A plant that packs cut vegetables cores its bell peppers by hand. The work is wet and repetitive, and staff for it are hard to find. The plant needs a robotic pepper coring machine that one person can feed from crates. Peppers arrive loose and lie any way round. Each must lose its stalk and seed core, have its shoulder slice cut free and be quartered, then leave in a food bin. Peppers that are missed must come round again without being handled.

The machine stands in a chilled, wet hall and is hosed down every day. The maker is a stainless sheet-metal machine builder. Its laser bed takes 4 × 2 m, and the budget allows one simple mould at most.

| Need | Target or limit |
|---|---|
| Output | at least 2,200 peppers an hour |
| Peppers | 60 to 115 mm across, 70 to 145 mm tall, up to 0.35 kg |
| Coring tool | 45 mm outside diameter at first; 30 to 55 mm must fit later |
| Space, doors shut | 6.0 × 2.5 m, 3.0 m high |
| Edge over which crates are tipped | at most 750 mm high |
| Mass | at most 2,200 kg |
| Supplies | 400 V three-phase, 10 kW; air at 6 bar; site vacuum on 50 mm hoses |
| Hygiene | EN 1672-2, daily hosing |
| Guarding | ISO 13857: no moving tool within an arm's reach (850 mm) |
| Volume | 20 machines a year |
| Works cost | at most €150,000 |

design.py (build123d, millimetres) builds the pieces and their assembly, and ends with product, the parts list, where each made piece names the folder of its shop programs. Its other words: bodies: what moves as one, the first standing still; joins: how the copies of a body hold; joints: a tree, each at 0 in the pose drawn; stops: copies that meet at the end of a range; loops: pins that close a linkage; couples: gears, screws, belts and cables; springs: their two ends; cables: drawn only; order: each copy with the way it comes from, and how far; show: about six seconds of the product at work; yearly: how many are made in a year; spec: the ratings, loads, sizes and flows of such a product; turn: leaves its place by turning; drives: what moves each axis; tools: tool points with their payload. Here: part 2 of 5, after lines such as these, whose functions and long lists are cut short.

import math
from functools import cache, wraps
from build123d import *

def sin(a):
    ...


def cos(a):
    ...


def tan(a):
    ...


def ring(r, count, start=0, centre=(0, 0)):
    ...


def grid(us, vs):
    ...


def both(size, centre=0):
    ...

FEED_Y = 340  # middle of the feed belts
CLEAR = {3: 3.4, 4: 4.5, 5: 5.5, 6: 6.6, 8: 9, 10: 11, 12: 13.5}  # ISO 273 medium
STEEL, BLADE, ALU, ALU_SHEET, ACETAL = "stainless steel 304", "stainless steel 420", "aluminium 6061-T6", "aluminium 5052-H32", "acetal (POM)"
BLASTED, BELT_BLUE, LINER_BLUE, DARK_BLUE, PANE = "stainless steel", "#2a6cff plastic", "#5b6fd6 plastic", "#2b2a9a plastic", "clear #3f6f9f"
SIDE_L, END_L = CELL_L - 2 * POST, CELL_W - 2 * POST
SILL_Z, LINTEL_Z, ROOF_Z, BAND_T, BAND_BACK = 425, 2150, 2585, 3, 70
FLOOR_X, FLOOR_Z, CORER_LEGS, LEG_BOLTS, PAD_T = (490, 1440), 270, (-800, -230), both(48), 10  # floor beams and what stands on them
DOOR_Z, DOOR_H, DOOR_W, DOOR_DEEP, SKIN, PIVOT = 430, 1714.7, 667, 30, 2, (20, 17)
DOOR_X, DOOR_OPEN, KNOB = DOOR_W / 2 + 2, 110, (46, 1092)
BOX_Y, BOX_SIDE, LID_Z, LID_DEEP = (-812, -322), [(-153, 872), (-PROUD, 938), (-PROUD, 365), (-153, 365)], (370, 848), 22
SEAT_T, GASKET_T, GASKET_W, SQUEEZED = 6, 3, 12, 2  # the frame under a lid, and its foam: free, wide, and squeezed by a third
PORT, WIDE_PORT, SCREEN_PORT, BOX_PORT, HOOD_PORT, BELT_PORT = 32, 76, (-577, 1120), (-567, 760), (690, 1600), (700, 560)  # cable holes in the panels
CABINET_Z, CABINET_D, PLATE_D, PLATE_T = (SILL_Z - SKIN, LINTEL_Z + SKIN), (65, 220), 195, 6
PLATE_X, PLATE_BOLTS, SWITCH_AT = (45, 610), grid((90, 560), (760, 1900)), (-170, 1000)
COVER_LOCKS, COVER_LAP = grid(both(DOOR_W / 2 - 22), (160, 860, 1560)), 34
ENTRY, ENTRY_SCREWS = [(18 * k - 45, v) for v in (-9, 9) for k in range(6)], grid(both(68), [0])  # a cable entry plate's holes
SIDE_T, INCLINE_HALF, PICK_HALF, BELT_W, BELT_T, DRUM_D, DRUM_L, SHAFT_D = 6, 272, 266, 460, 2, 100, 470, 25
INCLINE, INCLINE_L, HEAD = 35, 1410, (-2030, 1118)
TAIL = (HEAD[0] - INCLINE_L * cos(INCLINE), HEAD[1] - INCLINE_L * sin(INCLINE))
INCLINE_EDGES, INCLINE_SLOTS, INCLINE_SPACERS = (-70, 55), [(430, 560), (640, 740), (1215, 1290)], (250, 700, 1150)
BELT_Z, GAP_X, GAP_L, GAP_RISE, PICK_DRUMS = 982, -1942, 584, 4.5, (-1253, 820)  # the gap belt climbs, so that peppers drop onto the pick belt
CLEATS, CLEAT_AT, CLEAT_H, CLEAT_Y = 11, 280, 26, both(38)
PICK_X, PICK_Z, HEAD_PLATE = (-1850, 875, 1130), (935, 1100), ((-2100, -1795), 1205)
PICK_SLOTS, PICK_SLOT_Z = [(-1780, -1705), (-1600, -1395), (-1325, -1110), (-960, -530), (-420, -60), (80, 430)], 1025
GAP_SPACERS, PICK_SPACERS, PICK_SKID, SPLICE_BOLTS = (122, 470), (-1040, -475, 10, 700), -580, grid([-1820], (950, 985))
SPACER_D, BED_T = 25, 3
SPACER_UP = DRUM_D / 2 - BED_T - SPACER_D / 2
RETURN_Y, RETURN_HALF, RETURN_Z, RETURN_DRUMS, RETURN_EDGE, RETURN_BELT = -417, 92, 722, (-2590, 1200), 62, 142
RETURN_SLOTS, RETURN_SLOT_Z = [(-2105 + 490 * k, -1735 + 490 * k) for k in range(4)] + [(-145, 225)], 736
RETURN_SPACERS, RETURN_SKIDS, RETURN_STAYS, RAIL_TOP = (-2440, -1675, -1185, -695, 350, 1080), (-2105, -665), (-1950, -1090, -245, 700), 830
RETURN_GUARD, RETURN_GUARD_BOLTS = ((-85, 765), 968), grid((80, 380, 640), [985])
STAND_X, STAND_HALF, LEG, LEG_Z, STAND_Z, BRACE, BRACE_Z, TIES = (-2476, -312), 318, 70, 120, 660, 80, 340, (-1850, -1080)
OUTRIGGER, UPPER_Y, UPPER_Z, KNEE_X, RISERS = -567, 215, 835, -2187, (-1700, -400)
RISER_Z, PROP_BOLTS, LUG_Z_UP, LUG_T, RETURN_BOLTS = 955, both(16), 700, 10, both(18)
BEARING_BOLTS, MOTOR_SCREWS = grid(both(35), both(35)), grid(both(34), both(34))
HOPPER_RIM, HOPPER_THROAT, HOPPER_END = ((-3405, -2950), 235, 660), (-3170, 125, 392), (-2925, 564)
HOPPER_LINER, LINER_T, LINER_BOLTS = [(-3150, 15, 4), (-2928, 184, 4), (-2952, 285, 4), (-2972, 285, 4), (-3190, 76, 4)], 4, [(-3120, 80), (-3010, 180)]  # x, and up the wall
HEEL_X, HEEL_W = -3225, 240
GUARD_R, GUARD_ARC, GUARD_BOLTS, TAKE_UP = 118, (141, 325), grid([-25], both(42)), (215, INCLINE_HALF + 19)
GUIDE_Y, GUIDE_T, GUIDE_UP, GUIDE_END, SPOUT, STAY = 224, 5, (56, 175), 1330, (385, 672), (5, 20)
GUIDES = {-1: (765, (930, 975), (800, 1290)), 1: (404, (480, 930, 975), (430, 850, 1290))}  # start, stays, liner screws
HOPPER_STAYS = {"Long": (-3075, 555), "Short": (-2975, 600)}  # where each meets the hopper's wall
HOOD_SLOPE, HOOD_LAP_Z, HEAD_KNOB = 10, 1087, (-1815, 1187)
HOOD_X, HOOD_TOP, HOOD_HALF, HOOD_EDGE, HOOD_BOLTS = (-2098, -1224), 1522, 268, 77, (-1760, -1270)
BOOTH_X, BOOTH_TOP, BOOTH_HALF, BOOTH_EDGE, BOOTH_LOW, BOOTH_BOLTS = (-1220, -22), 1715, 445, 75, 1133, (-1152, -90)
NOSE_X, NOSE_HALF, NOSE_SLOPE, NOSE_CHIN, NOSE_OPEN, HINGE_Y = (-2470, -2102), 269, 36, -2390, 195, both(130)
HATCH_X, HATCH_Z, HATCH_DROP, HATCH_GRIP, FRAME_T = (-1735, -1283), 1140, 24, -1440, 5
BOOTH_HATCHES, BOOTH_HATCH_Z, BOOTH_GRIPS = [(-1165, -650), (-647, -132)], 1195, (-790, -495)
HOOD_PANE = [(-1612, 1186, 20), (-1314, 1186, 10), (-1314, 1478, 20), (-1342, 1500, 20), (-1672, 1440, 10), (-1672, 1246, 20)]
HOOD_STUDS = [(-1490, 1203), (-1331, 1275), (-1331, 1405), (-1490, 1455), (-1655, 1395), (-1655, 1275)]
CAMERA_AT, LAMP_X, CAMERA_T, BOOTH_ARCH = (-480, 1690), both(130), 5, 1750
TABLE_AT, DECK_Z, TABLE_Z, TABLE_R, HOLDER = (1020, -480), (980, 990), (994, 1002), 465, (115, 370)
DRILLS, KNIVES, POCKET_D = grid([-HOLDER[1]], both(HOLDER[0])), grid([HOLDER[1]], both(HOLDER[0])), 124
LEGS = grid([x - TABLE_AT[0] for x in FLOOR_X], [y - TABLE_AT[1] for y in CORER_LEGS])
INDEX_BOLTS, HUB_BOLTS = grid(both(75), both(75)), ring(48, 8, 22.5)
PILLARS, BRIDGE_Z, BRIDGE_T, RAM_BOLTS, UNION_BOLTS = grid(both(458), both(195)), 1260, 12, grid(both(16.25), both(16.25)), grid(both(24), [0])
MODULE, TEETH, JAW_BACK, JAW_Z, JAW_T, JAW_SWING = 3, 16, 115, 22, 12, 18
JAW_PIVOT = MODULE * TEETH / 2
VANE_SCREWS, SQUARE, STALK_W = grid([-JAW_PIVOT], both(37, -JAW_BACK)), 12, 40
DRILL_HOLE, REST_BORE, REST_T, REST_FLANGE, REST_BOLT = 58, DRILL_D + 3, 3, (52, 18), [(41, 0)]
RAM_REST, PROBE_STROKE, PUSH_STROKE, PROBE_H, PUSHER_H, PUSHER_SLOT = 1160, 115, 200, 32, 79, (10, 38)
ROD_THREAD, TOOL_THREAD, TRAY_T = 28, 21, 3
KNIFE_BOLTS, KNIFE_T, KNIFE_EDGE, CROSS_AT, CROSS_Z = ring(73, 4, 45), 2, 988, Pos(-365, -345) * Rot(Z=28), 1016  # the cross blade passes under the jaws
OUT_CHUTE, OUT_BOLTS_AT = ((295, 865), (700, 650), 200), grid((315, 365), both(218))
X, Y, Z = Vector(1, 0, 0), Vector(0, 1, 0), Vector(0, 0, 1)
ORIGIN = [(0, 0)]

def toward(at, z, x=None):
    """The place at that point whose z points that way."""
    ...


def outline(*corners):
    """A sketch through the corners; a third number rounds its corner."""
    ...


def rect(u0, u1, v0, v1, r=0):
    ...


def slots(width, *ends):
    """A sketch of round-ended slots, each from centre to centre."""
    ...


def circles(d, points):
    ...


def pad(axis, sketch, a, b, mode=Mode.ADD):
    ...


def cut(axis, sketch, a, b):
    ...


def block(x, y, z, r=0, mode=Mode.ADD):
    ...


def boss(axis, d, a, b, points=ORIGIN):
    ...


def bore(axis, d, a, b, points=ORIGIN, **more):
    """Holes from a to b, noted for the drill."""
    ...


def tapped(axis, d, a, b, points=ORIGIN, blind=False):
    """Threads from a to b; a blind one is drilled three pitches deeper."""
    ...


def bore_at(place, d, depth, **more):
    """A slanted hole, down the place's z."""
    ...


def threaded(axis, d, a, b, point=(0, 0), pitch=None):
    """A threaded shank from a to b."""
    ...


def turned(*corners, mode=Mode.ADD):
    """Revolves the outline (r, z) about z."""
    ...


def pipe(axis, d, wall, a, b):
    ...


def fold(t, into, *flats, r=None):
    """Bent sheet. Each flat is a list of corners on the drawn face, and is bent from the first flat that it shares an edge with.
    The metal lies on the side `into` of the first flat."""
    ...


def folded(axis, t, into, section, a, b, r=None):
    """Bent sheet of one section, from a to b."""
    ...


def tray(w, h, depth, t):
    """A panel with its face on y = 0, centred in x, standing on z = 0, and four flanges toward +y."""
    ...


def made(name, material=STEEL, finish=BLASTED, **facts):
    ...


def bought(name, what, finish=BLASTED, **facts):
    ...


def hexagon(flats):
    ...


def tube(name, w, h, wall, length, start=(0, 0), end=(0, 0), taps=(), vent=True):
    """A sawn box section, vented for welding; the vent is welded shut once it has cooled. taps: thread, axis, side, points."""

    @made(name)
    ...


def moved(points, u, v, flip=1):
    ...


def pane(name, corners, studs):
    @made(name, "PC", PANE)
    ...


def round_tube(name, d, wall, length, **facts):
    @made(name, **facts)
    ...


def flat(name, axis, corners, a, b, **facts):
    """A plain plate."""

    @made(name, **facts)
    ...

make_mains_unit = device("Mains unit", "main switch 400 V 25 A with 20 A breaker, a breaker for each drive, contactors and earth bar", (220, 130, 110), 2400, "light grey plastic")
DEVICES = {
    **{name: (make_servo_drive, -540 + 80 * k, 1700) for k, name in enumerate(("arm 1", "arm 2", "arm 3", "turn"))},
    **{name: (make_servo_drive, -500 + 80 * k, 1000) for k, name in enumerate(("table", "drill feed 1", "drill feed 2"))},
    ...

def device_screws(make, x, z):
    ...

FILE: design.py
def mounting_plate(name, side):
    @made(name, ALU_SHEET, "aluminium")
    def make():
        with BuildPart() as p:
            pad("y", rect(*sorted(side * x for x in PLATE_X), 720, 1940, 6), 0, PLATE_T)
            bore("y", CLEAR[8], 0, PLATE_T, moved(PLATE_BOLTS, 0, 0, side))
            tapped("y", 5, 0, PLATE_T, [at for d in DEVICES.values() if d[1] * side > 0 for at in device_screws(*d)])
        return p.part

    return make


make_left_mounting_plate, make_right_mounting_plate = mounting_plate("Left mounting plate", -1), mounting_plate("Right mounting plate", 1)


@made("Cabinet frame")
def make_cabinet_frame():
    with BuildPart() as p:
        pad("y", rect(*both(SIDE_L / 2), SILL_Z, LINTEL_Z), 0, SEAT_T)
        for x in both(DOOR_X):
            cut("y", rect(*both(DOOR_W / 2 - COVER_LAP, x), DOOR_Z + COVER_LAP, DOOR_Z + DOOR_H - COVER_LAP, 10), 0, SEAT_T)
            tapped("y", 6, 0, SEAT_T, moved(COVER_LOCKS, x, DOOR_Z))
    return p.part


def cover(name, side):
    @made(name)
    def make():
        with BuildPart() as p:
            tray(DOOR_W, DOOR_H, LID_DEEP, SKIN)
            bore("y", CLEAR[6], 0, SKIN, COVER_LOCKS)
            if side < 0:
                bore("y", 22.3, 0, SKIN, moved([SWITCH_AT], DOOR_X, -DOOR_Z))
        return p.part

    return make


make_left_cover, make_right_cover = cover("Left cover", -1), cover("Right cover", 1)
SWITCH_HANDLE = "lockable handle for a main switch, with gasket and coupling, IP69K"


@bought("Switch handle", SWITCH_HANDLE, "#d42a20 plastic", grams=90)
def make_switch_handle():
    with BuildPart() as p:
        turned((0, 0), (32, 0), (32, 12, 3), (0, 12))
        block(both(7), both(30), (12, 32), 5)
        threaded("z", 22, 0, -24, pitch=1)
        boss("z", 12, -24, make_mains_unit.size[2] - PLATE_D)
    return p.part


@bought("Switch nut", SWITCH_HANDLE, "black plastic", grams=10)
def make_switch_nut():
    with BuildPart() as p:
        pad("z", hexagon(30), -SKIN, -24)
        bore("z", 22, -SKIN, -24, tap=True, pitch=1)
    return p.part


@bought("Earth lug", "ring lug M8, 6 mm2, with toothed lock washer", "brass", grams=5)
def make_earth_lug():
    with BuildPart() as p:
        pad("z", slots(16, ((0, 0), (14, 0))), 0, 1.5)
        block((12, 22), both(3.5), (1.5, 7), 1)
        bore("z", 8.4, 0, 1.5)
    return p.part


@bought("Entry plate", "hygienic cable entry plate, 12 cables to 12 mm", BELT_BLUE, grams=70)
def make_entry_plate():
    with BuildPart() as p:
        block(both(78), both(28), (0, 8), 10)
        bore("z", 13, 8, 0, ENTRY)
        bore("z", CLEAR[5], 8, 0, ENTRY_SCREWS)
    return p.part


# ---- Stand
STAND_L, BRACE_REACH = STAND_X[1] - STAND_X[0], BRACE / 2 / cos(45)
TIE_L = 2 * (STAND_HALF - BRACE_REACH + 28)
make_stand_leg = tube("Stand leg", LEG, LEG, 3, STAND_Z - LEG - LEG_Z)
FRONT_BEAM_Y, REAR_BEAM_Y = RETURN_Y - RETURN_HALF - 12, OUTRIGGER - LEG / 2
make_front_beam = tube("Front beam", LEG, LEG, 3, STAND_HALF + LEG / 2 - FRONT_BEAM_Y)
make_rear_beam = tube("Rear beam", LEG, LEG, 3, STAND_HALF + LEG / 2 - REAR_BEAM_Y)
make_long_brace = tube("Long brace", BRACE, BRACE, 3, STAND_L - LEG - 6)
make_front_brace, make_rear_brace = tube("Front brace", LEG, LEG, 3, 2 * STAND_HALF - LEG), tube("Rear brace", LEG, LEG, 3, STAND_HALF - OUTRIGGER - LEG)
make_tie = tube("Tie", 100, 40, 3, TIE_L, (0, -45), (0, 45))
make_upper_rail = tube("Upper rail", LEG, LEG, 3, STAND_X[1] + LEG / 2 - KNEE_X, (0, -INCLINE / 2))
make_strut = tube("Strut", LEG, LEG, 3, (UPPER_Z - STAND_Z) / sin(INCLINE), (0, INCLINE - 90), (0, INCLINE / 2))
make_rail_post = tube("Rail post", LEG, LEG, 3, UPPER_Z - LEG / 2 - STAND_Z)
make_tube_cap = flat("Tube cap", "z", [(u, v, 6) for u, v in ring(LEG / 2 / cos(45), 4, 45)], 0, 3)
make_brace_cap = flat("Brace cap", "z", [(u, v, 6) for u, v in ring(BRACE_REACH, 4)], 0, 3)
make_gusset = flat("Gusset", "y", [(0, 0), (110, 0), (110, -12), (12, -110), (0, -110)], -2, 2)
make_return_prop = flat("Return prop", "x", [(-40, FLOOR_Z), (40, FLOOR_Z), (RETURN_HALF + 5, STAND_Z - 40), (RETURN_HALF + 5, STAND_Z), (-RETURN_HALF - 5, STAND_Z), (-RETURN_HALF - 5, STAND_Z - 40)], -3, 3)


@made("Leg plate")
def make_leg_plate():
    with BuildPart() as p:
        block(both(LEG / 2 + 3), both(LEG / 2 + 3), (-12, 0), 8)
        tapped("z", 16, 0, -12)
    return p.part


@bought("Stand foot", "levelling foot M16 x 130, blue base 115", DARK_BLUE, grams=260)
def make_stand_foot():
    with BuildPart() as p:
        turned((0, 0), (57, 0), (57, 20, 8), (20, 30), (0, 30))
    return p.part


@bought("Foot spindle", "levelling foot M16 x 130, blue base 115", grams=220)
def make_foot_spindle():
    with BuildPart() as p:
        pad("z", hexagon(19), 30, 42)
        threaded("z", 16, 42, 160)
    return p.part


def lug(name, high, t, thread, points):
    @made(name)
    def make():
        with BuildPart() as p:
            pad("y", outline((-32, 0), (32, 0), (32, high, 12), (-32, high, 12)), 0, t)
            tapped("y", 8, 0, t, points) if thread else bore("y", CLEAR[6], 0, t, points)
        return p.part

    return make


make_riser = lug("Riser", RISER_Z + 20 - UPPER_Z, LUG_T, True, [(0, RISER_Z - UPPER_Z)])
make_pick_prop = lug("Pick prop", RISER_Z + 20 - FLOOR_Z, LUG_T, True, grid(PROP_BOLTS, [RISER_Z - FLOOR_Z]))
make_incline_lug = lug("Incline lug", 58, LUG_T, True, [(0, LUG_Z_UP - STAND_Z)])
make_return_lug = lug("Return lug", 58, SIDE_T, False, grid(RETURN_BOLTS, [LUG_Z_UP - STAND_Z]))


# ---- Conveyors. A side plate lies on y = 0 to SIDE_T
def up_slope(s, n, *r):
    return (TAIL[0] + s * cos(INCLINE) - n * sin(INCLINE), TAIL[1] + s * sin(INCLINE) + n * cos(INCLINE), *r)


def up_gap(s, n):
    return (GAP_X + s * cos(GAP_RISE) - n * sin(GAP_RISE), BELT_Z + s * sin(GAP_RISE) + n * cos(GAP_RISE))


GAP_BOLTS, PICK_AXLES = [up_gap(s, SPACER_UP) for s in GAP_SPACERS], [up_gap(GAP_L, 0), (PICK_DRUMS[0], BELT_Z)]
RETURN_LUGS = [(x + u, LUG_Z_UP) for x, u in grid(STAND_X, RETURN_BOLTS)]


def slope_z(x, n):
    return TAIL[1] + (x - TAIL[0]) * tan(INCLINE) + n / cos(INCLINE)


def drum_holes(at, driven):
    bore("y", 32, 0, SIDE_T, [at])
    tapped("y", 6, 0, SIDE_T, moved(MOTOR_SCREWS, *at)) if driven else bore("y", CLEAR[10], 0, SIDE_T, moved(BEARING_BOLTS, *at))


def incline_side(name, side):
    low, high = INCLINE_EDGES
    (x0, x1), top = HEAD_PLATE
    foot = TAIL[0] + (STAND_Z - slope_z(TAIL[0], low)) / tan(INCLINE)

    @made(name)
    def make():
        with BuildPart() as p:
            pad("y", outline(up_slope(-65, low, 50), (foot, STAND_Z), (-2380, STAND_Z, 30), (x1, 770, 10), (x1, top, 8), (x0, top, 4), (x0, slope_z(x0, high)), up_slope(-65, high, 50)), 0, SIDE_T)
            cut("y", slots(32, *[(up_slope(a, -10), up_slope(b, -10)) for a, b in INCLINE_SLOTS]), 0, SIDE_T)
            cut("y", slots(SHAFT_D + 0.4, (up_slope(-15, 0), up_slope(30, 0))), 0, SIDE_T)
            for at in (HEAD, (GAP_X, BELT_Z)):
                drum_holes(at, side > 0)
            bore("y", CLEAR[6], 0, SIDE_T, [HEAD_KNOB] + SPLICE_BOLTS)
            bore("y", CLEAR[8], 0, SIDE_T, [up_slope(s, SPACER_UP) for s in INCLINE_SPACERS] + [(STAND_X[0], LUG_Z_UP), GAP_BOLTS[0]])
            tapped("y", 6, 0, SIDE_T, [up_slope(*at) for at in GUARD_BOLTS + grid(GUIDES[side][1], [35])] + [(x, slope_z(x, 35)) for x, _ in HOPPER_STAYS.values()])
        return p.part

    return make


def skid_tab(x, z):
    pad("y", outline((x - 45, z + 35), (x - 22, z - 22, 15), (x + 22, z - 22, 15), (x + 45, z + 35)), 0, SIDE_T)
    bore("y", CLEAR[8], 0, SIDE_T, [(x, z)])


SKID_DOWN = DRUM_D / 2 + BELT_T + 25
CHUTE_BOLTS = grid((930, 1090), [1045])


def pick_side(name, side):
    @made(name)
    def make():
        with BuildPart() as p:
            pad("y", rect(PICK_X[0], PICK_X[2 if side > 0 else 1], PICK_Z[0] - 5, PICK_Z[1], 10), 0, SIDE_T)
            skid_tab(PICK_SKID, BELT_Z - SKID_DOWN)
            cut("y", slots(30, *[grid(ends, [PICK_SLOT_Z]) for ends in PICK_SLOTS]), 0, SIDE_T)
            cut("y", slots(CLEAR[10], *[grid(both(6, x), [z]) for x, z in PICK_AXLES]), 0, SIDE_T)
            drum_holes((PICK_DRUMS[1], BELT_Z), side > 0)
            bore("y", CLEAR[8], 0, SIDE_T, GAP_BOLTS + grid(PICK_SPACERS, [BELT_Z + SPACER_UP]) + grid(RISERS, [RISER_Z]) + moved(grid(PROP_BOLTS, [0]), FLOOR_X[0], RISER_Z))
            tapped("y", 6, 0, SIDE_T, SPLICE_BOLTS + grid(HOOD_BOLTS + BOOTH_BOLTS, [HOOD_LAP_Z]) + (CHUTE_BOLTS if side > 0 else RETURN_GUARD_BOLTS))
        return p.part

    return make


def return_side(name, side):
    @made(name)
    def make():
        with BuildPart() as p:
            pad("y", slots(2 * RETURN_EDGE, grid(RETURN_DRUMS, [RETURN_Z])), 0, SIDE_T)
            if side > 0:
                pad("y", outline((-2230, RETURN_Z), (-2200, 800, 8), (PICK_X[1] - 30, 800, 8), (PICK_X[1], RETURN_Z)), 0, SIDE_T)
            else:
                tapped("y", 6, 0, SIDE_T, RETURN_LUGS)
            for x in RETURN_SKIDS:
                skid_tab(x, RETURN_Z - SKID_DOWN)
            cut("y", slots(34, *[grid(ends, [RETURN_SLOT_Z]) for ends in RETURN_SLOTS]), 0, SIDE_T)
            cut("y", slots(CLEAR[10], grid(both(15, RETURN_DRUMS[1]), [RETURN_Z])), 0, SIDE_T)
            drum_holes((RETURN_DRUMS[0], RETURN_Z), side < 0)
            bore("y", CLEAR[8], 0, SIDE_T, grid(RETURN_SPACERS, [RETURN_Z + SPACER_UP]))
        return p.part

    return make


make_near_incline_side, make_far_incline_side = incline_side("Near incline side", -1), incline_side("Far incline side", 1)
make_near_pick_side, make_far_pick_side = pick_side("Near pick side", -1), pick_side("Far pick side", 1)
make_near_return_side, make_far_return_side = return_side("Near return side", -1), return_side("Far return side", 1)


def cross_bar(name, d, half, thread, **facts):
    """A round bar between two side plates, tapped at both ends."""

    @made(name, **facts)
    def make():
        with BuildPart() as p:
            boss("y", d, SIDE_T - half, half - SIDE_T)
            for side in both(1):
                tapped("y", thread, side * (half - SIDE_T), side * (half - SIDE_T - 22), blind=True)
        return p.part

    return make


make_incline_spacer, make_pick_spacer, make_return_spacer = (cross_bar(f"{n} spacer", SPACER_D, half, 8) for n, half in (("Incline", INCLINE_HALF), ("Pick", PICK_HALF), ("Return", RETURN_HALF)))
make_pick_skid, make_return_skid = (cross_bar(f"{n} skid", 50, half, 8, material=ACETAL, finish=DARK_BLUE) for n, half in (("Pick", PICK_HALF), ("Return", RETURN_HALF)))
make_pick_axle, make_return_axle = cross_bar("Pick axle", SHAFT_D, PICK_HALF, 10), cross_bar("Return axle", SHAFT_D, RETURN_HALF, 10)


@made("Tail axle")
def make_tail_axle():
    with BuildPart() as p:
        boss("y", SHAFT_D, *both(TAKE_UP[1] + 16))
        tapped("x", 12, *both(SHAFT_D / 2), grid(both(TAKE_UP[1]), [0]))
    return p.part


def bed(name, length, width, spacers):
    """A slider bed from x = 0, with drain slots between its spacers."""

    @made(name)
    def make():
        with BuildPart() as p:
            block((0, length), both(width / 2), (-BED_T, 0), 10)
            lanes = [0] if width < 200 else (-140, 0, 140)
            cut("z", slots(60, *[grid((a + 80, b - 80), [y]) for a, b in zip(spacers, spacers[1:]) for y in lanes]), -BED_T, 0)
        return p.part

    return make


def bed_between(name, drums, width, spacers):
    return bed(name, drums[1] - drums[0] - 120, width, [x - drums[0] - 60 for x in spacers])


make_incline_bed = bed_between("Incline bed", (0, INCLINE_L), BELT_W, INCLINE_SPACERS)
make_gap_bed, make_pick_bed = bed_between("Gap bed", (0, GAP_L), BELT_W, GAP_SPACERS), bed_between("Pick bed", PICK_DRUMS, BELT_W, PICK_SPACERS)
make_return_bed = bed_between("Return bed", RETURN_DRUMS, RETURN_BELT - 20, RETURN_SPACERS)


def round_the_belt(length, s):
    """The place on a belt's outer face that lies s past the top of the tail drum: x onward, y outward."""
    r = DRUM_D / 2 + BELT_T
    half, s = divmod(s, length + math.pi * r)
    return Pos(length / 2, 0) * Rot(Z=180 * half) * Pos(min(s, length) - length / 2, 0) * Rot(Z=-math.degrees(max(s - length, 0) / r)) * Pos(0, r)


def belt(name, length, width, cleats=0):
    # A worn belt is cut off, and the new one drawn in and hot-spliced in place
    @bought(name, f"spliced polyurethane conveyor belt {width} wide, food grade" + ", with cleats" * bool(cleats), BELT_BLUE, material="TPU")
    def make():
        r = DRUM_D / 2 + BELT_T
        with BuildPart() as p:
            pad("y", slots(2 * r, ((0, 0), (length, 0))), *both(width / 2))
            for k, y in grid(range(cleats), CLEAT_Y):
                pad("y", round_the_belt(length, CLEAT_AT + k * (2 * length + math.tau * r) / cleats) * outline((-9, -1), (9, -1), (6, CLEAT_H), (0, CLEAT_H)), y - 16, y + 16)
            cut("y", slots(DRUM_D, ((0, 0), (length, 0))), *both(width / 2))
        return p.part

    return make


make_incline_belt = belt("Incline belt", INCLINE_L, BELT_W, CLEATS)
make_gap_belt, make_pick_belt = belt("Gap belt", GAP_L, BELT_W), belt("Pick belt", PICK_DRUMS[1] - PICK_DRUMS[0], BELT_W)
make_return_belt = belt("Return belt", RETURN_DRUMS[1] - RETURN_DRUMS[0], RETURN_BELT)
DRUM_LENGTHS = {INCLINE_HALF: DRUM_L, PICK_HALF: DRUM_L, RETURN_HALF: RETURN_BELT + 4}


make_wide_drum, make_narrow_drum = round_tube("Wide drum", DRUM_D, 3, DRUM_L), round_tube("Narrow drum", DRUM_D, 3, DRUM_LENGTHS[RETURN_HALF])
SLEEVES = {half: round_tube(f"{n} sleeve", 33, 3.5, half - SIDE_T - DRUM_LENGTHS[half] / 2 - 0.4) for n, half in (("Tail", INCLINE_HALF), ("Pick", PICK_HALF), ("Return", RETURN_HALF))}
make_tail_sleeve, make_pick_sleeve, make_return_sleeve = SLEEVES.values()
DISC_D = DRUM_D - 6.4  # slips into the unmachined tube
make_drum_disc = round_tube("Drum disc", DISC_D, (DISC_D - SHAFT_D - 0.4) / 2, 6)


@made("Idler hub")
def make_idler_hub():
    with BuildPart() as p:
        turned((26.5, 3), (49, 3), (49, 0), (DISC_D / 2, 0), (DISC_D / 2, -5), (33, -7), (32, -19), (23, -19), (23, -15), (25.994, -15), (25.994, 2.5))  # bearing seat 52 K7
    return p.part


KEY_AT, SHAFT_END, KEY_L, KEY_DEEP = 42, 66, 40, 4  # the first two from the side plate's face


def drive_shaft(name, half):
    @made(name)
    def make():
        with BuildPart() as p:
            boss("z", SHAFT_D, -half - 30, half + SHAFT_END)
            tapped("z", 8, half + SHAFT_END, half + SHAFT_END - 18, blind=True)
            cut("x", slots(7.96, grid([0], both(KEY_L / 2 - 4, half + KEY_AT))), SHAFT_D / 2, SHAFT_D / 2 - KEY_DEEP)  # DIN 6885, 8 P9
        return p.part

    return make


SHAFTS = {half: drive_shaft(f"{n} shaft", half) for n, half in (("Head", INCLINE_HALF), ("Pick", PICK_HALF), ("Return", RETURN_HALF))}
make_head_shaft, make_pick_shaft, make_return_shaft = SHAFTS.values()


@bought("Key", "parallel key DIN 6885 A 8x7x40, stainless", grams=17)
def make_key():
    with BuildPart() as p:
        pad("x", slots(8, grid([0], both(KEY_L / 2 - 4))), SHAFT_D / 2 - KEY_DEEP, SHAFT_D / 2 + 3)
    return p.part


FLANGE_BEARING = "flange bearing UCF205, stainless insert, with cap"


@bought("Bearing housing", FLANGE_BEARING, "light grey plastic", grams=330)
def make_bearing_housing():
    with BuildPart() as p:
        block(both(47.5), both(47.5), (0, 14), 11)
        turned((0, 14), (37, 14), (36, 27), (0, 27))
        bore("z", 34.2, 0, 27)
        bore("z", 12, 0, 14, BEARING_BOLTS)
    return p.part


@bought("Bearing insert", FLANGE_BEARING, grams=110)
def make_bearing_insert():
    with BuildPart() as p:
        pipe("z", 34, 4.51, 2, 36)
    return p.part


@bought("Bearing cap", FLANGE_BEARING, "#2f7dff plastic", grams=25)
def make_bearing_cap():
    with BuildPart() as p:
        turned((32, 27), (35, 27), (33, 51, 7), (0, 51), (0, 48), (30, 48, 5))
    return p.part


GEARMOTOR = "washdown motor with worm gearbox, 400 V 0.25 kW, 30:1, hollow shaft 25, with encoder"


@bought("Gearmotor", GEARMOTOR, "#c4c8c6 paint", grams=8500)
def make_gearmotor():
    with BuildPart() as p:
        block((-58, 62), (-54, 82), (4, 84), 12)
        boss("z", 100, 0, 4)
        boss("z", 56, 84, 92)
        boss("x", 76, 62, 140, [(42, 64)])
        boss("x", 112, 140, 152, [(42, 64)])
        boss("x", 104, 152, 350, [(42, 64)])
        fillet(p.edges().sort_by(Axis.X)[-1], 12)
        block((155, 220), (-48, -4), (34, 94), 6)  # terminal box
        bore("z", 45.2, 0, 92)
        bore("z", CLEAR[6], 84, 0, MOTOR_SCREWS)
    return p.part


@bought("Gearmotor hub", GEARMOTOR, grams=600)
def make_gearmotor_hub():
    with BuildPart() as p:
        pipe("z", 45, 9.99, 1, 90)
        block((0, SHAFT_D / 2 + 3.3), both(4.01), (1, SHAFT_END), mode=Mode.SUBTRACT)
        pipe("z", 30, 10.5, SHAFT_END, SHAFT_END + 6)  # fixing disc
    return p.part


@made("Take-up block")
def make_take_up_block():
    with BuildPart() as p:
        pad("x", outline((0, -17), (35, -17, 10), (35, 17, 10), (0, 17)), 0, 12)
        bore("x", CLEAR[12], 0, 12, [(TAKE_UP[1] - INCLINE_HALF, 0)])
    return p.part


@bought("Take-up rod", "ROD M12x280", material=STEEL)
def make_take_up_rod():
    with BuildPart() as p:
        boss("z", 12, 0, -280)
    return p.part


# ---- Hopper, guards and guides
def hopper_y(z):
    return HOPPER_THROAT[1] + (HOPPER_RIM[1] - HOPPER_THROAT[1]) * (z - HOPPER_THROAT[2]) / (HOPPER_RIM[2] - HOPPER_THROAT[2])


def hopper_wall(side):
    """On a wall's outer face: x along the cell, y up from the throat, z toward the near side."""
    return toward((0, side * HOPPER_THROAT[1], HOPPER_THROAT[2]), (0, HOPPER_THROAT[2] - HOPPER_RIM[2], side * (HOPPER_RIM[1] - HOPPER_THROAT[1])), X)


@made("Hopper")
def make_hopper():
    ((x0, x1), wide, top), (x, narrow, low), (end, z) = HOPPER_RIM, HOPPER_THROAT, HOPPER_END
    back = [(x0, -wide, top), (x0, wide, top), (x, narrow, low), (x, -narrow, low)]
    walls = [[(x0, s * wide, top), (x1, s * wide, top), (end, s * hopper_y(z), z), (x, s * narrow, low)] for s in both(1)]
    rims = [[(x0 + 30, s * wide, top), (x1 - 10, s * wide, top), (x1 - 10, s * (wide + 20), top), (x0 + 30, s * (wide + 20), top)] for s in both(1)]
    with BuildPart() as p:
        fold(SKIN, X, back, *walls, *rims)
        extrude(toward((x, 0, low), (top - low, 0, x - x0), Y) * rect(-62, 62, -5, 36, 4), amount=5, both=True, mode=Mode.SUBTRACT)  # the cleats pass here
        for side, at in grid(both(1), LINER_BOLTS):
            bore_at(hopper_wall(side) * Pos(*at, SKIN * (side > 0)), CLEAR[5], SKIN)
    return p.part


@made("Hopper liner", ACETAL, LINER_BLUE)
def make_hopper_liner():
    with BuildPart() as p:
        pad("z", outline(*HOPPER_LINER), *both(LINER_T / 2))
        bore("z", 6.5, *both(LINER_T / 2), LINER_BOLTS)
    return p.part


def hopper_stay(name, x, z):
    foot = slope_z(x, 35)

    @made(name)
    def make():
        with BuildPart() as p:
            folded("x", STAY[0], -Y, [(-INCLINE_HALF, foot - 12), (-INCLINE_HALF, foot + 36), (-hopper_y(z), z), (-hopper_y(z + 34), z + 34)], *both(STAY[1] / 2), r=6)
            bore("y", CLEAR[6], -INCLINE_HALF, -INCLINE_HALF - STAY[0], [(0, foot)])
        return p.part

    return make


STAYS = {x: hopper_stay(f"{n} hopper stay", x, z) for n, (x, z) in HOPPER_STAYS.items()}
make_long_hopper_stay, make_short_hopper_stay = STAYS.values()


@made("Hopper heel")
def make_hopper_heel():
    """Stands on the tail guard, under the hopper's back."""
    low = TAIL[1] + math.sqrt(GUARD_R**2 - (HEEL_X - TAIL[0]) ** 2)
    high = HOPPER_THROAT[2] + (HOPPER_RIM[2] - HOPPER_THROAT[2]) * (HEEL_X - HOPPER_THROAT[0]) / (HOPPER_RIM[0][0] - HOPPER_THROAT[0])
    with BuildPart() as p:
        pad("x", rect(*both(HEEL_W / 2), low, high, 2), HEEL_X - 3, HEEL_X)
    return p.part


@made("Spout")
def make_spout():
    """Takes the side belt's peppers onto the incline."""
    n, inner, outer = INCLINE_EDGES[1], -BELT_W / 2 - 2, RETURN_Y - RETURN_HALF
    low, high = SPOUT
    wall = lambda s, up: (s, inner + (outer - inner) * (s - low) / (high - low), n + up)
    with BuildPart() as p:
        fold(3, Z, [wall(high, 0), (high, inner, n), wall(low, 0)], [wall(high, 0), wall(low, 0), wall(low, 85), wall(high + 45, 100), wall(high + 45, 75)])
    return p.part


@made("Tail guard")
def make_tail_guard():
    with BuildPart() as p:
        revolve(Rot(Y=INCLINE * 2 - GUARD_ARC[0]) * rect(GUARD_R - SKIN, GUARD_R, *both(INCLINE_HALF)), Axis((0, 0, 0), -Y), GUARD_ARC[1] - GUARD_ARC[0])
    return p.part


@made("Guard cheek")
def make_guard_cheek():
    with BuildPart() as p:
        boss("y", 2 * GUARD_R, 0, 3)
        cut("y", rect(45, GUARD_R, *both(GUARD_R)), 0, 3)
        cut("y", slots(SHAFT_D + 3, ((-15, 0), (60, 0))), 0, 3)
        bore("y", CLEAR[6], 0, 3, GUARD_BOLTS)
    return p.part


def guide(side):
    start, _, screws = GUIDES[side]
    word, holes = "Near" if side < 0 else "Far", grid(screws, [sum(GUIDE_UP) / 2])
    shape = lambda low, high: outline((start - 38 * (side > 0), low, 6), (GUIDE_END, low, 6), (GUIDE_END, high, 6), (start, high, 6))

    @made(f"{word} guide")
    def wall():
        with BuildPart() as p:
            pad("y", shape(*GUIDE_UP), side * GUIDE_Y, side * (GUIDE_Y + GUIDE_T))
            tapped("y", 5, side * GUIDE_Y, side * (GUIDE_Y + GUIDE_T), holes)
        return p.part

    @made(f"{word} liner", ACETAL, LINER_BLUE)
    def liner():
        with BuildPart() as p:
            pad("y", shape(GUIDE_UP[0] - 2, GUIDE_UP[1] - 2), side * (GUIDE_Y - LINER_T), side * GUIDE_Y)
            bore("y", 6.5, side * (GUIDE_Y - LINER_T), side * GUIDE_Y, holes)
        return p.part

    return wall, liner, holes


GUIDE_PIECES = {side: guide(side) for side in both(1)}
(make_near_guide, make_near_liner, _), (make_far_guide, make_far_liner, _) = GUIDE_PIECES.values()


@made("Guide stay")
def make_guide_stay():
    with BuildPart() as p:
        folded("x", STAY[0], -Y, [(-INCLINE_HALF, 22), (-INCLINE_HALF, 70), (-GUIDE_Y - GUIDE_T, 125), (-GUIDE_Y - GUIDE_T, 160)], *both(STAY[1] / 2), r=6)
        bore("y", CLEAR[6], -INCLINE_HALF, -INCLINE_HALF - STAY[0], [(0, 35)])
    return p.part


FUNNEL, FUNNEL_UP = [(115, PICK_HALF - SIDE_T), (160, PICK_HALF - SIDE_T), (470, 95), (520, 95), (520, PICK_HALF - SIDE_T)], (56, 150)


@made("Funnel guide")
def make_funnel_guide():
    """Two of them bring the peppers on the gap belt into one row."""
    with BuildPart() as p:
        folded("z", SKIN, -Y, FUNNEL, *both((FUNNEL_UP[1] - FUNNEL_UP[0]) / 2), r=4)
    return p.part


RAIL_LOW, CATCH = RETURN_Z + RETURN_EDGE, (840, 910)  # under the chute the rail rises to catch the peppers
make_return_rail = flat("Return rail", "y", [(-2685, RAIL_LOW, 5), (1240, RAIL_LOW, 5), (1240, CATCH[1], 10), (CATCH[0], CATCH[1], 10), (CATCH[0] - 60, RAIL_TOP, 10), (-2685, RAIL_TOP, 5)], 0, SIDE_T)
make_rail_stay = flat("Rail stay", "y", [(-14, 705, 8), (14, 705, 8), (14, 820, 8), (-14, 820, 8)], 0, 8)


@made("Return chute")
def make_return_chute():
    x0, x1, y0, y1 = PICK_X[1] + 8, PICK_X[2], RETURN_Y + RETURN_HALF - SIDE_T, PICK_HALF - SIDE_T
    low, high = RAIL_LOW, 1000
    floor = [(x0, y0, low), (x1, y0, low), (x1, y1, high), (x0, y1, high)]
    walls = [[(x, y0, low), (x, y1 - 16, high - 16 * (high - low) / (y1 - y0)), (x, y1 - 16 - h, high + h), (x, y0, low + h)] for x, h in ((x0, 18), (x1, 120))]
    with BuildPart() as p:
        fold(SKIN, Z, floor, *walls, [(x0 + 6, y1, high), (x1 - 6, y1, high), (x1 - 6, y1, 1070), (x0 + 6, y1, 1070)])
        bore("y", CLEAR[6], y1, y1 - SKIN, CHUTE_BOLTS)
    return p.part


@made("Return guard")
def make_return_guard():
    (x, roof), rail, side = RETURN_GUARD, RETURN_Y - RETURN_HALF, -PICK_HALF - SKIN
    with BuildPart() as p:
        folded("x", SKIN, Y, [(rail, RAIL_TOP), (rail, roof), (side, roof), (side, roof + 30)], *x)
        bore("y", CLEAR[6], side, -PICK_HALF, RETURN_GUARD_BOLTS)
    return p.part


# ---- Hoods
def hood(x, top, half, edge, slope, wall):
    """A roof that rises from `top` at x[0], two chamfers, and two walls whose lower corners are `wall`."""
    z = [top, top + (x[1] - x[0]) * tan(slope)]
    ridge = lambda s: [(x[0], s * (half - edge), z[0]), (x[1], s * (half - edge), z[1])]
    eave = lambda s: [(x[1], s * half, z[1] - edge), (x[0], s * half, z[0] - edge)]
    fold(SKIN, -Z, ridge(-1) + ridge(1)[::-1], *[ridge(s) + eave(s) for s in both(1)], *[eave(s) + [(u, s * half, v) for u, v in wall] for s in both(1)])


def hood_eave(x):
    return HOOD_TOP - HOOD_EDGE + (x - HOOD_X[0]) * tan(HOOD_SLOPE)


def booth_eave(x):
    return BOOTH_TOP - BOOTH_EDGE + (x - BOOTH_X[0]) * tan(HOOD_SLOPE)


def hatch_outline(x, low, eave, grow=0, sill=0):
    x0, x1 = x[0] - grow, x[1] + grow
    return outline((x0, low - grow + sill, 4), (x1, low - grow + sill, 4), (x1, eave(x1) - HATCH_DROP + grow, 4), (x0, eave(x0) - HATCH_DROP + grow, 4))


def hatch_screws(x, low, eave, grip):
    return grid(both(55, grip), [low + 18]), [(sum(x) / 2, eave(sum(x) / 2) - HATCH_DROP - 11)]


HATCHES = {"Hood": (HATCH_X, HATCH_Z, hood_eave, HATCH_GRIP), "First booth": (BOOTH_HATCHES[0], BOOTH_HATCH_Z, booth_eave, BOOTH_GRIPS[0]), "Second booth": (BOOTH_HATCHES[1], BOOTH_HATCH_Z, booth_eave, BOOTH_GRIPS[1])}
BOOTH_OPENING = (BOOTH_HATCHES[0][0], BOOTH_HATCHES[1][1])


@made("Hood")
def make_hood():
    step, low = HEAD_PLATE[0][1] + 3, HOOD_LAP_Z - 12
    with BuildPart() as p:
        hood(HOOD_X, HOOD_TOP, HOOD_HALF, HOOD_EDGE, HOOD_SLOPE, [(HOOD_X[0], HEAD_PLATE[1] + 3), (step, HEAD_PLATE[1] + 3), (step, low), (HOOD_X[1], low)])
        cut("y", hatch_outline(HATCH_X, HATCH_Z, hood_eave, 3), -HOOD_HALF, SKIN - HOOD_HALF)
        for side in both(1):
            bore("y", CLEAR[6], side * HOOD_HALF, side * (HOOD_HALF - SKIN), grid(HOOD_BOLTS, [HOOD_LAP_Z]))
    return p.part


@made("Booth")
def make_booth():
    with BuildPart() as p:
        hood(BOOTH_X, BOOTH_TOP, BOOTH_HALF, BOOTH_EDGE, HOOD_SLOPE, grid(BOOTH_X, [BOOTH_LOW]))
        cut("y", hatch_outline(BOOTH_OPENING, BOOTH_HATCH_Z, booth_eave, 3), -BOOTH_HALF, SKIN - BOOTH_HALF)
    return p.part


@made("Nose")
def make_nose():
    with BuildPart() as p:
        hood(NOSE_X, HOOD_TOP - (NOSE_X[1] - NOSE_X[0]) * tan(NOSE_SLOPE), NOSE_HALF, HOOD_EDGE, NOSE_SLOPE, [(x, slope_z(x, INCLINE_EDGES[1])) for x in (NOSE_CHIN, NOSE_X[1])])
    return p.part


CURTAIN_BOLTS = grid(both(200), [1330])


@made("Booth front")
def make_booth_front():
    w, e = BOOTH_HALF, BOOTH_EDGE
    with BuildPart() as p:
        pad("x", outline((-w, BOOTH_LOW), (w, BOOTH_LOW), (w, BOOTH_TOP - e, 4), (w - e, BOOTH_TOP, 4), (e - w, BOOTH_TOP, 4), (-w, BOOTH_TOP - e, 4)), -SKIN, 0)
        cut("x", rect(*both(PICK_HALF - 6), BOOTH_LOW - 20, 1310, 10), -SKIN, 0)
        bore("x", CLEAR[5], 0, -SKIN, CURTAIN_BOLTS)
    return p.part


@made("Booth back")
def make_booth_back():  # an arch inside the booth's end, which carries its walls in to the conveyor
    w, e, low = BOOTH_HALF - SKIN, BOOTH_EDGE - 1, BOOTH_LOW + SKIN
    top = booth_eave(BOOTH_X[1] - SKIN) + BOOTH_EDGE - SKIN / cos(HOOD_SLOPE)
    with BuildPart() as p:
        pad("x", outline((-w, low), (w, low), (w, top - e, 4), (w - e, top, 4), (e - w, top, 4), (-w, top - e, 4)), -SKIN, 0)
        cut("x", rect(*both(PICK_HALF), low - 60, BOOTH_ARCH, 40), -SKIN, 0)
        bore("x", WIDE_PORT, 0, -SKIN, moved([HOOD_PORT], -FEED_Y, 0))
    return p.part


@made("Booth floor")
def make_booth_floor():
    middle = sum(BOOTH_X) / 2
    with BuildPart() as p:
        folded("x", SKIN, -Y, [(-PICK_HALF, HOOD_LAP_Z - 12), (-PICK_HALF, BOOTH_LOW + SKIN), (SKIN - BOOTH_HALF, BOOTH_LOW + SKIN)], *both(BOOTH_X[1] - middle))
        bore("y", CLEAR[6], -PICK_HALF, -PICK_HALF - SKIN, grid(both(BOOTH_BOLTS[1] - middle), [HOOD_LAP_Z]))
    return p.part


def hatch_frame(name, x, low, eave, words):
    @made(name)
    def make():
        with BuildPart() as p:
            pad("y", hatch_outline(x, low, eave, 17), 0, FRAME_T)
            cut("y", hatch_outline(x, low, eave, -22, 10), 0, FRAME_T)
            tapped("y", 5, 0, FRAME_T, [at for word in words for row in hatch_screws(*HATCHES[word]) for at in row])
        return p.part

    return make


make_hood_frame = hatch_frame("Hood frame", HATCH_X, HATCH_Z, hood_eave, ["Hood"])
make_booth_frame = hatch_frame("Booth frame", BOOTH_OPENING, BOOTH_HATCH_Z, booth_eave, ["First booth", "Second booth"])


def hatch(word):
    x, low, eave, grip = HATCHES[word]

    @made(f"{word} hatch")
    def make():
        with BuildPart() as p:
            pad("y", hatch_outline(x, low, eave), 0, SKIN)
            bore("y", CLEAR[5], 0, SKIN, sum(hatch_screws(x, low, eave, grip), []))
            if word == "Hood":
                middle = [sum(c[k] for c in HOOD_PANE) / 6 for k in (0, 1)]
                cut("y", outline(*[(middle[0] + (u - middle[0]) * 0.78, middle[1] + (v - middle[1]) * 0.76, r) for u, v, r in HOOD_PANE]), 0, SKIN)
                bore("y", CLEAR[5], 0, SKIN, HOOD_STUDS)
        return p.part

    return make


HATCH_PIECES = {word: hatch(word) for word in HATCHES}
make_hood_hatch, make_first_booth_hatch, make_second_booth_hatch = HATCH_PIECES.values()
make_hood_pane = pane("Hood pane", HOOD_PANE, HOOD_STUDS)


@made("Hatch grip")
def make_hatch_grip():
    with BuildPart() as p:
        folded("x", SKIN, -Y, [(0, 28), (0, 2), (-20, 2)], -75, 75)
        bore("y", CLEAR[5], 0, -SKIN, grid(both(55), [18]))
    return p.part


HANDLE, HOOK, HOOK_AT = (150, 40, 12), (110, 75, 30, 10), (-2045, 1340)  # long, high, (hooked back,) bend radius

@made("Handle")
def make_handle():
    half, high, r = HANDLE[0] / 2, *HANDLE[1:]
    with BuildPart() as p:
        with BuildLine(Plane.XZ):
            FilletPolyline((-half, 0), (-half, high), (half, high), (half, 0), radius=r)
        with BuildSketch(Plane.XY):
            with Locations((-half, 0)):
                Circle(4)
        sweep()
    return p.part


@made("Hook")
def make_hook():
    with BuildPart() as p:
        with BuildLine(Plane.XY.offset(3)):
            FilletPolyline((0, 0), (HOOK[0], 0), (HOOK[0] - HOOK[2], -HOOK[1]), radius=HOOK[3])
        with BuildSketch(Plane.YZ):
            with Locations((0, 3)):
                Circle(3)
        sweep()
    return p.part


WELD_HINGE, HINGE_UP = "weld-on hinge 80 mm, stainless", 8


def hinge_leaf(slope, way):
    """A leaf on a roof of that slope, from the pin outward."""
    x, z = way * 2, -HINGE_UP
    with BuildSketch(mode=Mode.PRIVATE) as s:
        Polygon((x, z), (x + way * 28, z + way * 28 * tan(slope)), (x + way * 28, z + way * 28 * tan(slope) + 2.5), (x + way * 5, z + way * 5 * tan(slope) + 2.5), (way * 4, 0), (x, -2), align=None)
    return s.sketch


@bought("Hinge pin leaf", WELD_HINGE, grams=45)
def make_hinge_pin_leaf():
    with BuildPart() as p:
        for a, b in ((-40, -20), (20, 40)):
            boss("y", 11, a, b)
            pad("y", hinge_leaf(HOOD_SLOPE, 1), a, b)
        boss("y", 5, -40, 40)
    return p.part


@bought("Hinge eye leaf", WELD_HINGE, grams=40)
def make_hinge_eye_leaf():
    with BuildPart() as p:
        boss("y", 11, -19.8, 19.8)
        pad("y", hinge_leaf(NOSE_SLOPE, -1), -19.8, 19.8)
        bore("y", 5.1, -20, 20)
    return p.part


# ---- Inside the booth
CAMERA_SCREWS, LAMP_SCREWS = grid([0], both(48)), grid([0], both(290))


@made("Camera bridge")
def make_camera_bridge():
    roof = lambda x: (x, BOOTH_TOP - CAMERA_AT[1] + (CAMERA_AT[0] + x - BOOTH_X[0]) * tan(HOOD_SLOPE) - (SKIN + CAMERA_T) / cos(HOOD_SLOPE))
    with BuildPart() as p:
        folded("y", CAMERA_T, Z, [roof(-215), roof(-175), (-175, 0), (175, 0), roof(175), roof(215)], *both(320), r=6)
        tapped("z", 5, 0, CAMERA_T, CAMERA_SCREWS + [at for x in LAMP_X for at in moved(LAMP_SCREWS, x, 0)])
    return p.part


@bought("Camera", "3D colour camera 24 V 12 W, sealed housing IP69K", "dark grey paint", grams=900)
def make_camera():
    with BuildPart() as p:
        block(both(30), both(58), (-5, 0), 6)
        block(both(30), both(38), (-85, -5), 8)
        turned((0, -85), (22, -85), (24, -125), (20, -125), (20, -121), (0, -121))
        bore("z", CLEAR[5], 0, -5, CAMERA_SCREWS)
    return p.part


@bought("Light bar", "LED light bar 24 V 25 W, IP69K", "white plastic", grams=800)
def make_light_bar():
    with BuildPart() as p:
        block(both(20), both(300), (-5, 0), 6)
        pad("y", outline((-20, -5), (20, -5), (20, -35, 15), (-20, -35, 15)), -278, 278)
        bore("z", CLEAR[5], 0, -5, LAMP_SCREWS)
    return p.part


@made("Curtain", "silicone", "#3030b0 rubber")
def make_curtain():
    with BuildPart() as p:
        pad("x", rect(*both(245), 1050, 1345), 0, 2)
        for y in range(-175, 176, 70):
            cut("x", slots(3, ((y, 1040), (y, 1290))), 0, 2)
        bore("x", CLEAR[5], 0, 2, CURTAIN_BOLTS)
    return p.part


@made("Curtain strip")
def make_curtain_strip():
    with BuildPart() as p:
        pad("x", rect(*both(245), 1317, 1343, 4), 2, 5)
        bore("x", CLEAR[5], 2, 5, CURTAIN_BOLTS)
    return p.part


# ---- Corer
def holder_places():
    return [Rot(Z=a) * Pos(x, HOLDER[1]) for a in range(0, 360, 90) for x in both(HOLDER[0])]


def placed(place, points):
    return [tuple((place * Pos(*p)).position)[:2] for p in points]


def stalk_slot():
    """From the first loading place to the last drill, with a hole at each drill that passes one of 55."""
    r, off = math.hypot(*HOLDER), math.degrees(math.atan2(*HOLDER))
    with BuildSketch(mode=Mode.PRIVATE) as s:
        SlotArc(Edge.make_circle(r, start_angle=90 - off, end_angle=180 + off), STALK_W)
        add(circles(DRILL_HOLE, DRILLS))
    return s.sketch


def rest_places():
    """At each drill, on either side of the stalks' slot."""
    return [Pos(x, y) * Rot(Z=math.degrees(math.atan2(y, x)) + a) for x, y in DRILLS for a in (0, 180)]


@made("Deck")
def make_deck():
    low, top = DECK_Z
    with BuildPart() as p:
        pad("z", outline((-570, -385, 20), (-250, -480, 40), (250, -480, 40), (485, -370, 20), (485, 300, 20), (200, 480, 40), (-200, 480, 40), (-570, 300, 20)), low, top)
        bore("z", 130, top, low)
        cut("z", stalk_slot(), top, low)
        bore("z", POCKET_D + 2, top, low, KNIVES)
        bore("z", CLEAR[12], top, low, PILLARS)
        tapped("z", 10, top, low, INDEX_BOLTS)
        tapped("z", 6, top, low, OUT_BOLTS_AT + [at for knife in KNIVES for at in moved(KNIFE_BOLTS, *knife)])
        tapped("z", 6, top, low, [at for place in rest_places() for at in placed(place, REST_BOLT)])
    return p.part


@made("Drill rest", ACETAL, BELT_BLUE)
def make_drill_rest():
    """Carries a small pepper close round the drill, flush with the deck; it comes off for the drills of 50 and 55."""
    edge, high, (end, half) = STALK_W / 2 + 1, DECK_Z[1] - DECK_Z[0], REST_FLANGE
    with BuildPart() as p:
        boss("z", DRILL_HOLE - 0.4, 0, high)
        block((edge, end), both(half), (0, high), mode=Mode.INTERSECT)
        pad("z", outline((edge, -half), (end, -half, 10), (end, half, 10), (edge, half)), -REST_T, 0)
        cut("z", circles(REST_BORE, ORIGIN), -REST_T, high)
        bore("z", CLEAR[6], 0, -REST_T, REST_BOLT)
    return p.part


make_corer_leg = tube("Corer leg", 60, 60, 4, DECK_Z[0] - FLOOR_Z - PAD_T - 8)


@made("Corer foot")
def make_corer_foot():
    with BuildPart() as p:
        block(both(40), both(64), (0, 8), 8)
        bore("z", CLEAR[8], 8, 0, grid([0], LEG_BOLTS))
    return p.part


@made("Slide bar")
def make_slide_bar():
    with BuildPart() as p:
        pad("x", rect(LEGS[0][1] - 20, LEGS[1][1] + 20, -30, 30, 4), 0, 10)
        bore("x", CLEAR[6], 0, 10, [(y + v, 0) for _, y in DRILLS for v in both(20)], drilled=True)
    return p.part


INDEXER = "servo actuator 400 V 1 kW, reducer 50:1, crossed-roller output, brake, encoder"


@bought("Table drive", INDEXER, "dark grey paint", grams=14000)
def make_table_drive():
    with BuildPart() as p:
        block(both(92), both(92), (-20, 0), 14)
        turned((0, -20), (82, -20), (82, -95, 6), (55, -110), (0, -110))
        block(both(42), both(42), (-290, -110), 10)
        block(both(13), (42, 64), (-270, -244), 3)  # sockets
        bore("z", 120.2, 0, -40)
        bore("z", CLEAR[10], 0, -20, INDEX_BOLTS)
    return p.part


@bought("Table drive output", INDEXER, grams=3500)
def make_table_drive_output():
    top = TABLE_Z[0] - DECK_Z[0]
    with BuildPart() as p:
        boss("z", 120, -39.9, top)
        boss("z", 40, top, top + 5)
        tapped("z", 8, top, top - 20, HUB_BOLTS)
    return p.part


@made("Table")
def make_table():
    low, top = TABLE_Z
    with BuildPart() as p:
        boss("z", 2 * TABLE_R, low, top)
        bore("z", 40.2, top, low)
        bore("z", POCKET_D, top, low, [tuple(at.position)[:2] for at in holder_places()])
        bore("z", 130, top, low, ring(375, 4, 45))
        bore("z", 100, top, low, ring(150, 4))
        bore("z", CLEAR[8], top, low, HUB_BOLTS)
        tapped("z", 5, top, low, [at for place in holder_places() for at in placed(place, VANE_SCREWS)])
        tapped("z", 6, top, low, [at for place in holder_places() for at in placed(place, [(JAW_PIVOT, -JAW_BACK)])])
    return p.part


VANE = "pneumatic vane actuator (rotary cylinder) 4 N m, spring return, stainless"


@bought("Holder actuator", VANE, grams=320)
def make_holder_actuator():
    with BuildPart() as p:
        boss("z", 60, 0, JAW_Z - 1)
        pad("z", slots(14, ((0, -37), (0, 37))), 0, 4)
        bore("z", 20.1, JAW_Z - 1, 3)
        bore("z", CLEAR[5], 4, 0, moved(VANE_SCREWS, JAW_PIVOT, JAW_BACK))
    return p.part


@bought("Holder vane", VANE, grams=70)
def make_holder_vane():
    with BuildPart() as p:
        boss("z", 20, 3.05, JAW_Z)
        block(both(SQUARE / 2), both(SQUARE / 2), (JAW_Z, JAW_Z + JAW_T - 0.3), 2)
        tapped("z", 6, JAW_Z + JAW_T - 0.3, JAW_Z - 1, blind=True)
    return p.part


def sector(middles):
    """Involute teeth about those angles, with their hub."""
    r, half = JAW_PIVOT, 90 / TEETH - 0.25
    involute = lambda rho: math.degrees(math.tan(a := math.acos(min(r * cos(20) / rho, 1))) - a)
    flank = [(rho, half + involute(r) - involute(rho)) for rho in (r - 1.25 * MODULE - 0.5, r * cos(20), r - 0.7, r, r + 1, r + 2, r + 0.9 * MODULE)]
    with BuildSketch(mode=Mode.PRIVATE) as s:
        Circle(r - 1.25 * MODULE)
        for a in middles:
            Polygon(*[(rho * cos(a + side * w), rho * sin(a + side * w)) for side in both(1) for rho, w in flank[::-side]], align=None)
    return s.sketch


def jaw(name, side, middles):
    """About its pivot; its V of 120 degrees stands open for the largest pepper."""
    corners = [(-15, -14), (-64, 72, 20), (-64, 144, 8), (-36, 152, 4), (-29, 145, 2), (-45.5, 117, 3), (-29, 89, 2), (-24, 72, 10), (4, 20)]

    @made(name, ACETAL, BELT_BLUE)
    def make():
        with BuildPart() as p:
            pad("z", sector(middles), 0, JAW_T)
            pad("z", outline(*moved(corners, 0, 0, -side)), 0, JAW_T)
            cut("z", rect(*both(SQUARE / 2 + 0.05), *both(SQUARE / 2 + 0.05), 2), 0, JAW_T) if side < 0 else bore("z", 8.1, JAW_T, 0, ream=True)
        return p.part

    return make


make_driven_jaw = jaw("Driven jaw", -1, [k * 360 / TEETH for k in range(-1, 3)])
make_geared_jaw = jaw("Geared jaw", 1, [180 - (k + 0.5) * 360 / TEETH for k in range(-1, 2)])
make_jaw_spacer = round_tube("Jaw spacer", 16, 3.5, JAW_Z)


@bought("Jaw pivot", "shoulder screw ISO 7379 8 x 35 M6, stainless", grams=21)
def make_jaw_pivot():
    top = 35
    with BuildPart() as p:
        boss("z", 13, top, top + 5.5)
        cut("z", hexagon(4), top + 5.5, top + 2)
        boss("z", 8, 0, top)
        threaded("z", 6, 0, -9.5)
    return p.part


UNION = "rotary air union, 8 ways, 6 bar, stainless"


@bought("Union rotor", UNION, grams=1900)
def make_union_rotor():
    with BuildPart() as p:
        turned((0, 0), (60, 0), (60, 10), (35, 10), (35, 45), (20, 45), (20, 200), (0, 200))
        bore("z", CLEAR[8], 10, 0, HUB_BOLTS)
    return p.part


@bought("Union housing", UNION, "anodised aluminium", grams=1500)
def make_union_housing():
    top = BRIDGE_Z - TABLE_Z[1]
    with BuildPart() as p:
        turned((20.05, 45.2), (35, 45.2), (35, top), (0, top), (0, 200.2), (20.05, 200.2))
        tapped("z", 6, top, top - 14, UNION_BOLTS)
    return p.part


@made("Pillar")
def make_pillar():
    high = BRIDGE_Z - DECK_Z[1]
    with BuildPart() as p:
        boss("z", 36, 0, high)
        tapped("z", 12, 0, 24, blind=True)
        tapped("z", 12, high, high - 24, blind=True)
    return p.part


@made("Bridge")
def make_bridge():
    quarter = [(482, 222, 20), (430, 222, 20), (330, 150, 20), (330, 40, 30)]
    half = [(x, -y, r) for x, y, r in quarter[::-1]] + quarter
    with BuildPart() as p:
        pad("z", outline(*half, *[(-x, -y, r) for x, y, r in half]), 0, BRIDGE_T)
        bore("z", 30.6, BRIDGE_T, 0, DRILLS + KNIVES)
        bore("z", CLEAR[12], BRIDGE_T, 0, PILLARS)
        bore("z", CLEAR[6], BRIDGE_T, 0, UNION_BOLTS + [at for ram in DRILLS + KNIVES for at in moved(RAM_BOLTS, *ram)], drilled=True)
    return p.part


def ram(name, stroke, tool_h, more=""):
    """A cylinder that stands on the bridge, at z = 0, and its rod, drawn in."""
    what, high = f"pneumatic cylinder ISO 15552 32 x {stroke}, non-rotating rod with M10 end, stainless{more}", stroke + 94
    tip = RAM_REST + tool_h + ROD_THREAD - TOOL_THREAD - BRIDGE_Z - BRIDGE_T

    @bought(f"{name} cylinder", what, grams=500 + 3 * stroke)
    def barrel():
        with BuildPart() as p:
            for z in (0, high - 28):
                block(both(23), both(23), (z, z + 28), 5)
            boss("z", 38, 28, high - 28)
            boss("z", 30, 0, -16)
            bore("z", 32, 28, 48 + stroke)
            cut("z", hexagon(12.1), -16, 28)
            tapped("z", 6, 0, 16, RAM_BOLTS)
        return p.part

    @bought(f"{name} rod", what, grams=150 + stroke)
    def rod():
        with BuildPart() as p:
            boss("z", 31.9, 28 + stroke, 48 + stroke)
            pad("z", hexagon(12), tip, 28 + stroke)
            threaded("z", 10, tip, tip - ROD_THREAD)
        return p.part

    return barrel, rod


PROBE_RAM, PUSH_RAM = ram("Probe", PROBE_STROKE, PROBE_H, ", long rod, position sensor"), ram("Pusher", PUSH_STROKE, PUSHER_H, ", two end sensors")


@made("Probe pad", ACETAL, BELT_BLUE)
def make_probe_pad():
    with BuildPart() as p:
        turned((0, 0), (34, 0), (36, 2), (36, 10), (14, PROBE_H), (0, PROBE_H))
        tapped("z", 10, PROBE_H, PROBE_H - TOOL_THREAD - 2, blind=True)
    return p.part


@made("Pusher", ACETAL, BELT_BLUE)
def make_pusher():
    with BuildPart() as p:
        turned((0, 0), (48, 0), (50, 2), (50, 60), (20, PUSHER_H), (0, PUSHER_H))
        for x, y in ((55, PUSHER_SLOT[0] / 2), (PUSHER_SLOT[0] / 2, 55)):
            block(both(x), both(y), (0, PUSHER_SLOT[1]), mode=Mode.SUBTRACT)
        tapped("z", 10, PUSHER_H, PUSHER_H - TOOL_THREAD - 2, blind=True)
    return p.part


def knife_ring(name, notched):
    @made(name)
    def make():
        with BuildPart() as p:
            pipe("z", 164, 19, 0, 3)
            bore("z", CLEAR[6], 3, 0, KNIFE_BOLTS)
            for x, y in ((71.2, 1.15), (1.15, 71.2)) * notched:
                block(both(x), both(y), (0, 3), mode=Mode.SUBTRACT)
        return p.part

    return make


make_knife_seat, make_knife_ledge = knife_ring("Knife seat", True), knife_ring("Knife ledge", False)
BEVEL = 20


def bevel(y, x0, x1):
    """Grinds the edge at y, of a blade that lies below it."""
    cut("x", outline((y, 0), (y, KNIFE_T), (y - KNIFE_T / tan(BEVEL), KNIFE_T)), x0, x1)


def star_blade(name, slot):
    """Its y runs up from the deck's underside; the two blades of a knife are halved into each other."""
    edge = KNIFE_EDGE - DECK_Z[0]

    @made(name, BLADE, "polished steel")
    def make():
        with BuildPart() as p:
            pad("z", outline((-61, -24), (61, -24), (61, -3, 1), (71, -3), (71, 0), (61, 0, 1), (61, edge), (-61, edge), (-61, 0, 1), (-71, 0), (-71, -3), (-61, -3, 1)), 0, KNIFE_T)
            cut("z", rect(-1.1, 1.1, *slot, 0.5), 0, KNIFE_T)
            bevel(edge, -70, 70)
        return p.part

    return make


make_lower_blade, make_upper_blade = star_blade("Lower blade", (-9.1, 12)), star_blade("Upper blade", (-30, -8.9))
CROSS_BOLTS = grid(both(11), [0])


@made("Cross blade", BLADE, "polished steel")
def make_cross_blade():
    with BuildPart() as p:
        pad("z", outline((-24, -25, 4), (112, -25, 20), (177, 10, 3), (177, 25), (-24, 25)), 0, KNIFE_T)
        bore("z", CLEAR[6], KNIFE_T, 0, CROSS_BOLTS)
        bevel(25, -30, 180)
    return p.part


@made("Blade post")
def make_blade_post():
    high = CROSS_Z - DECK_Z[1]
    with BuildPart() as p:
        block(both(20), both(12.5), (0, high))
        tapped("z", 6, high, high - 14, CROSS_BOLTS, blind=True)
    return p.part
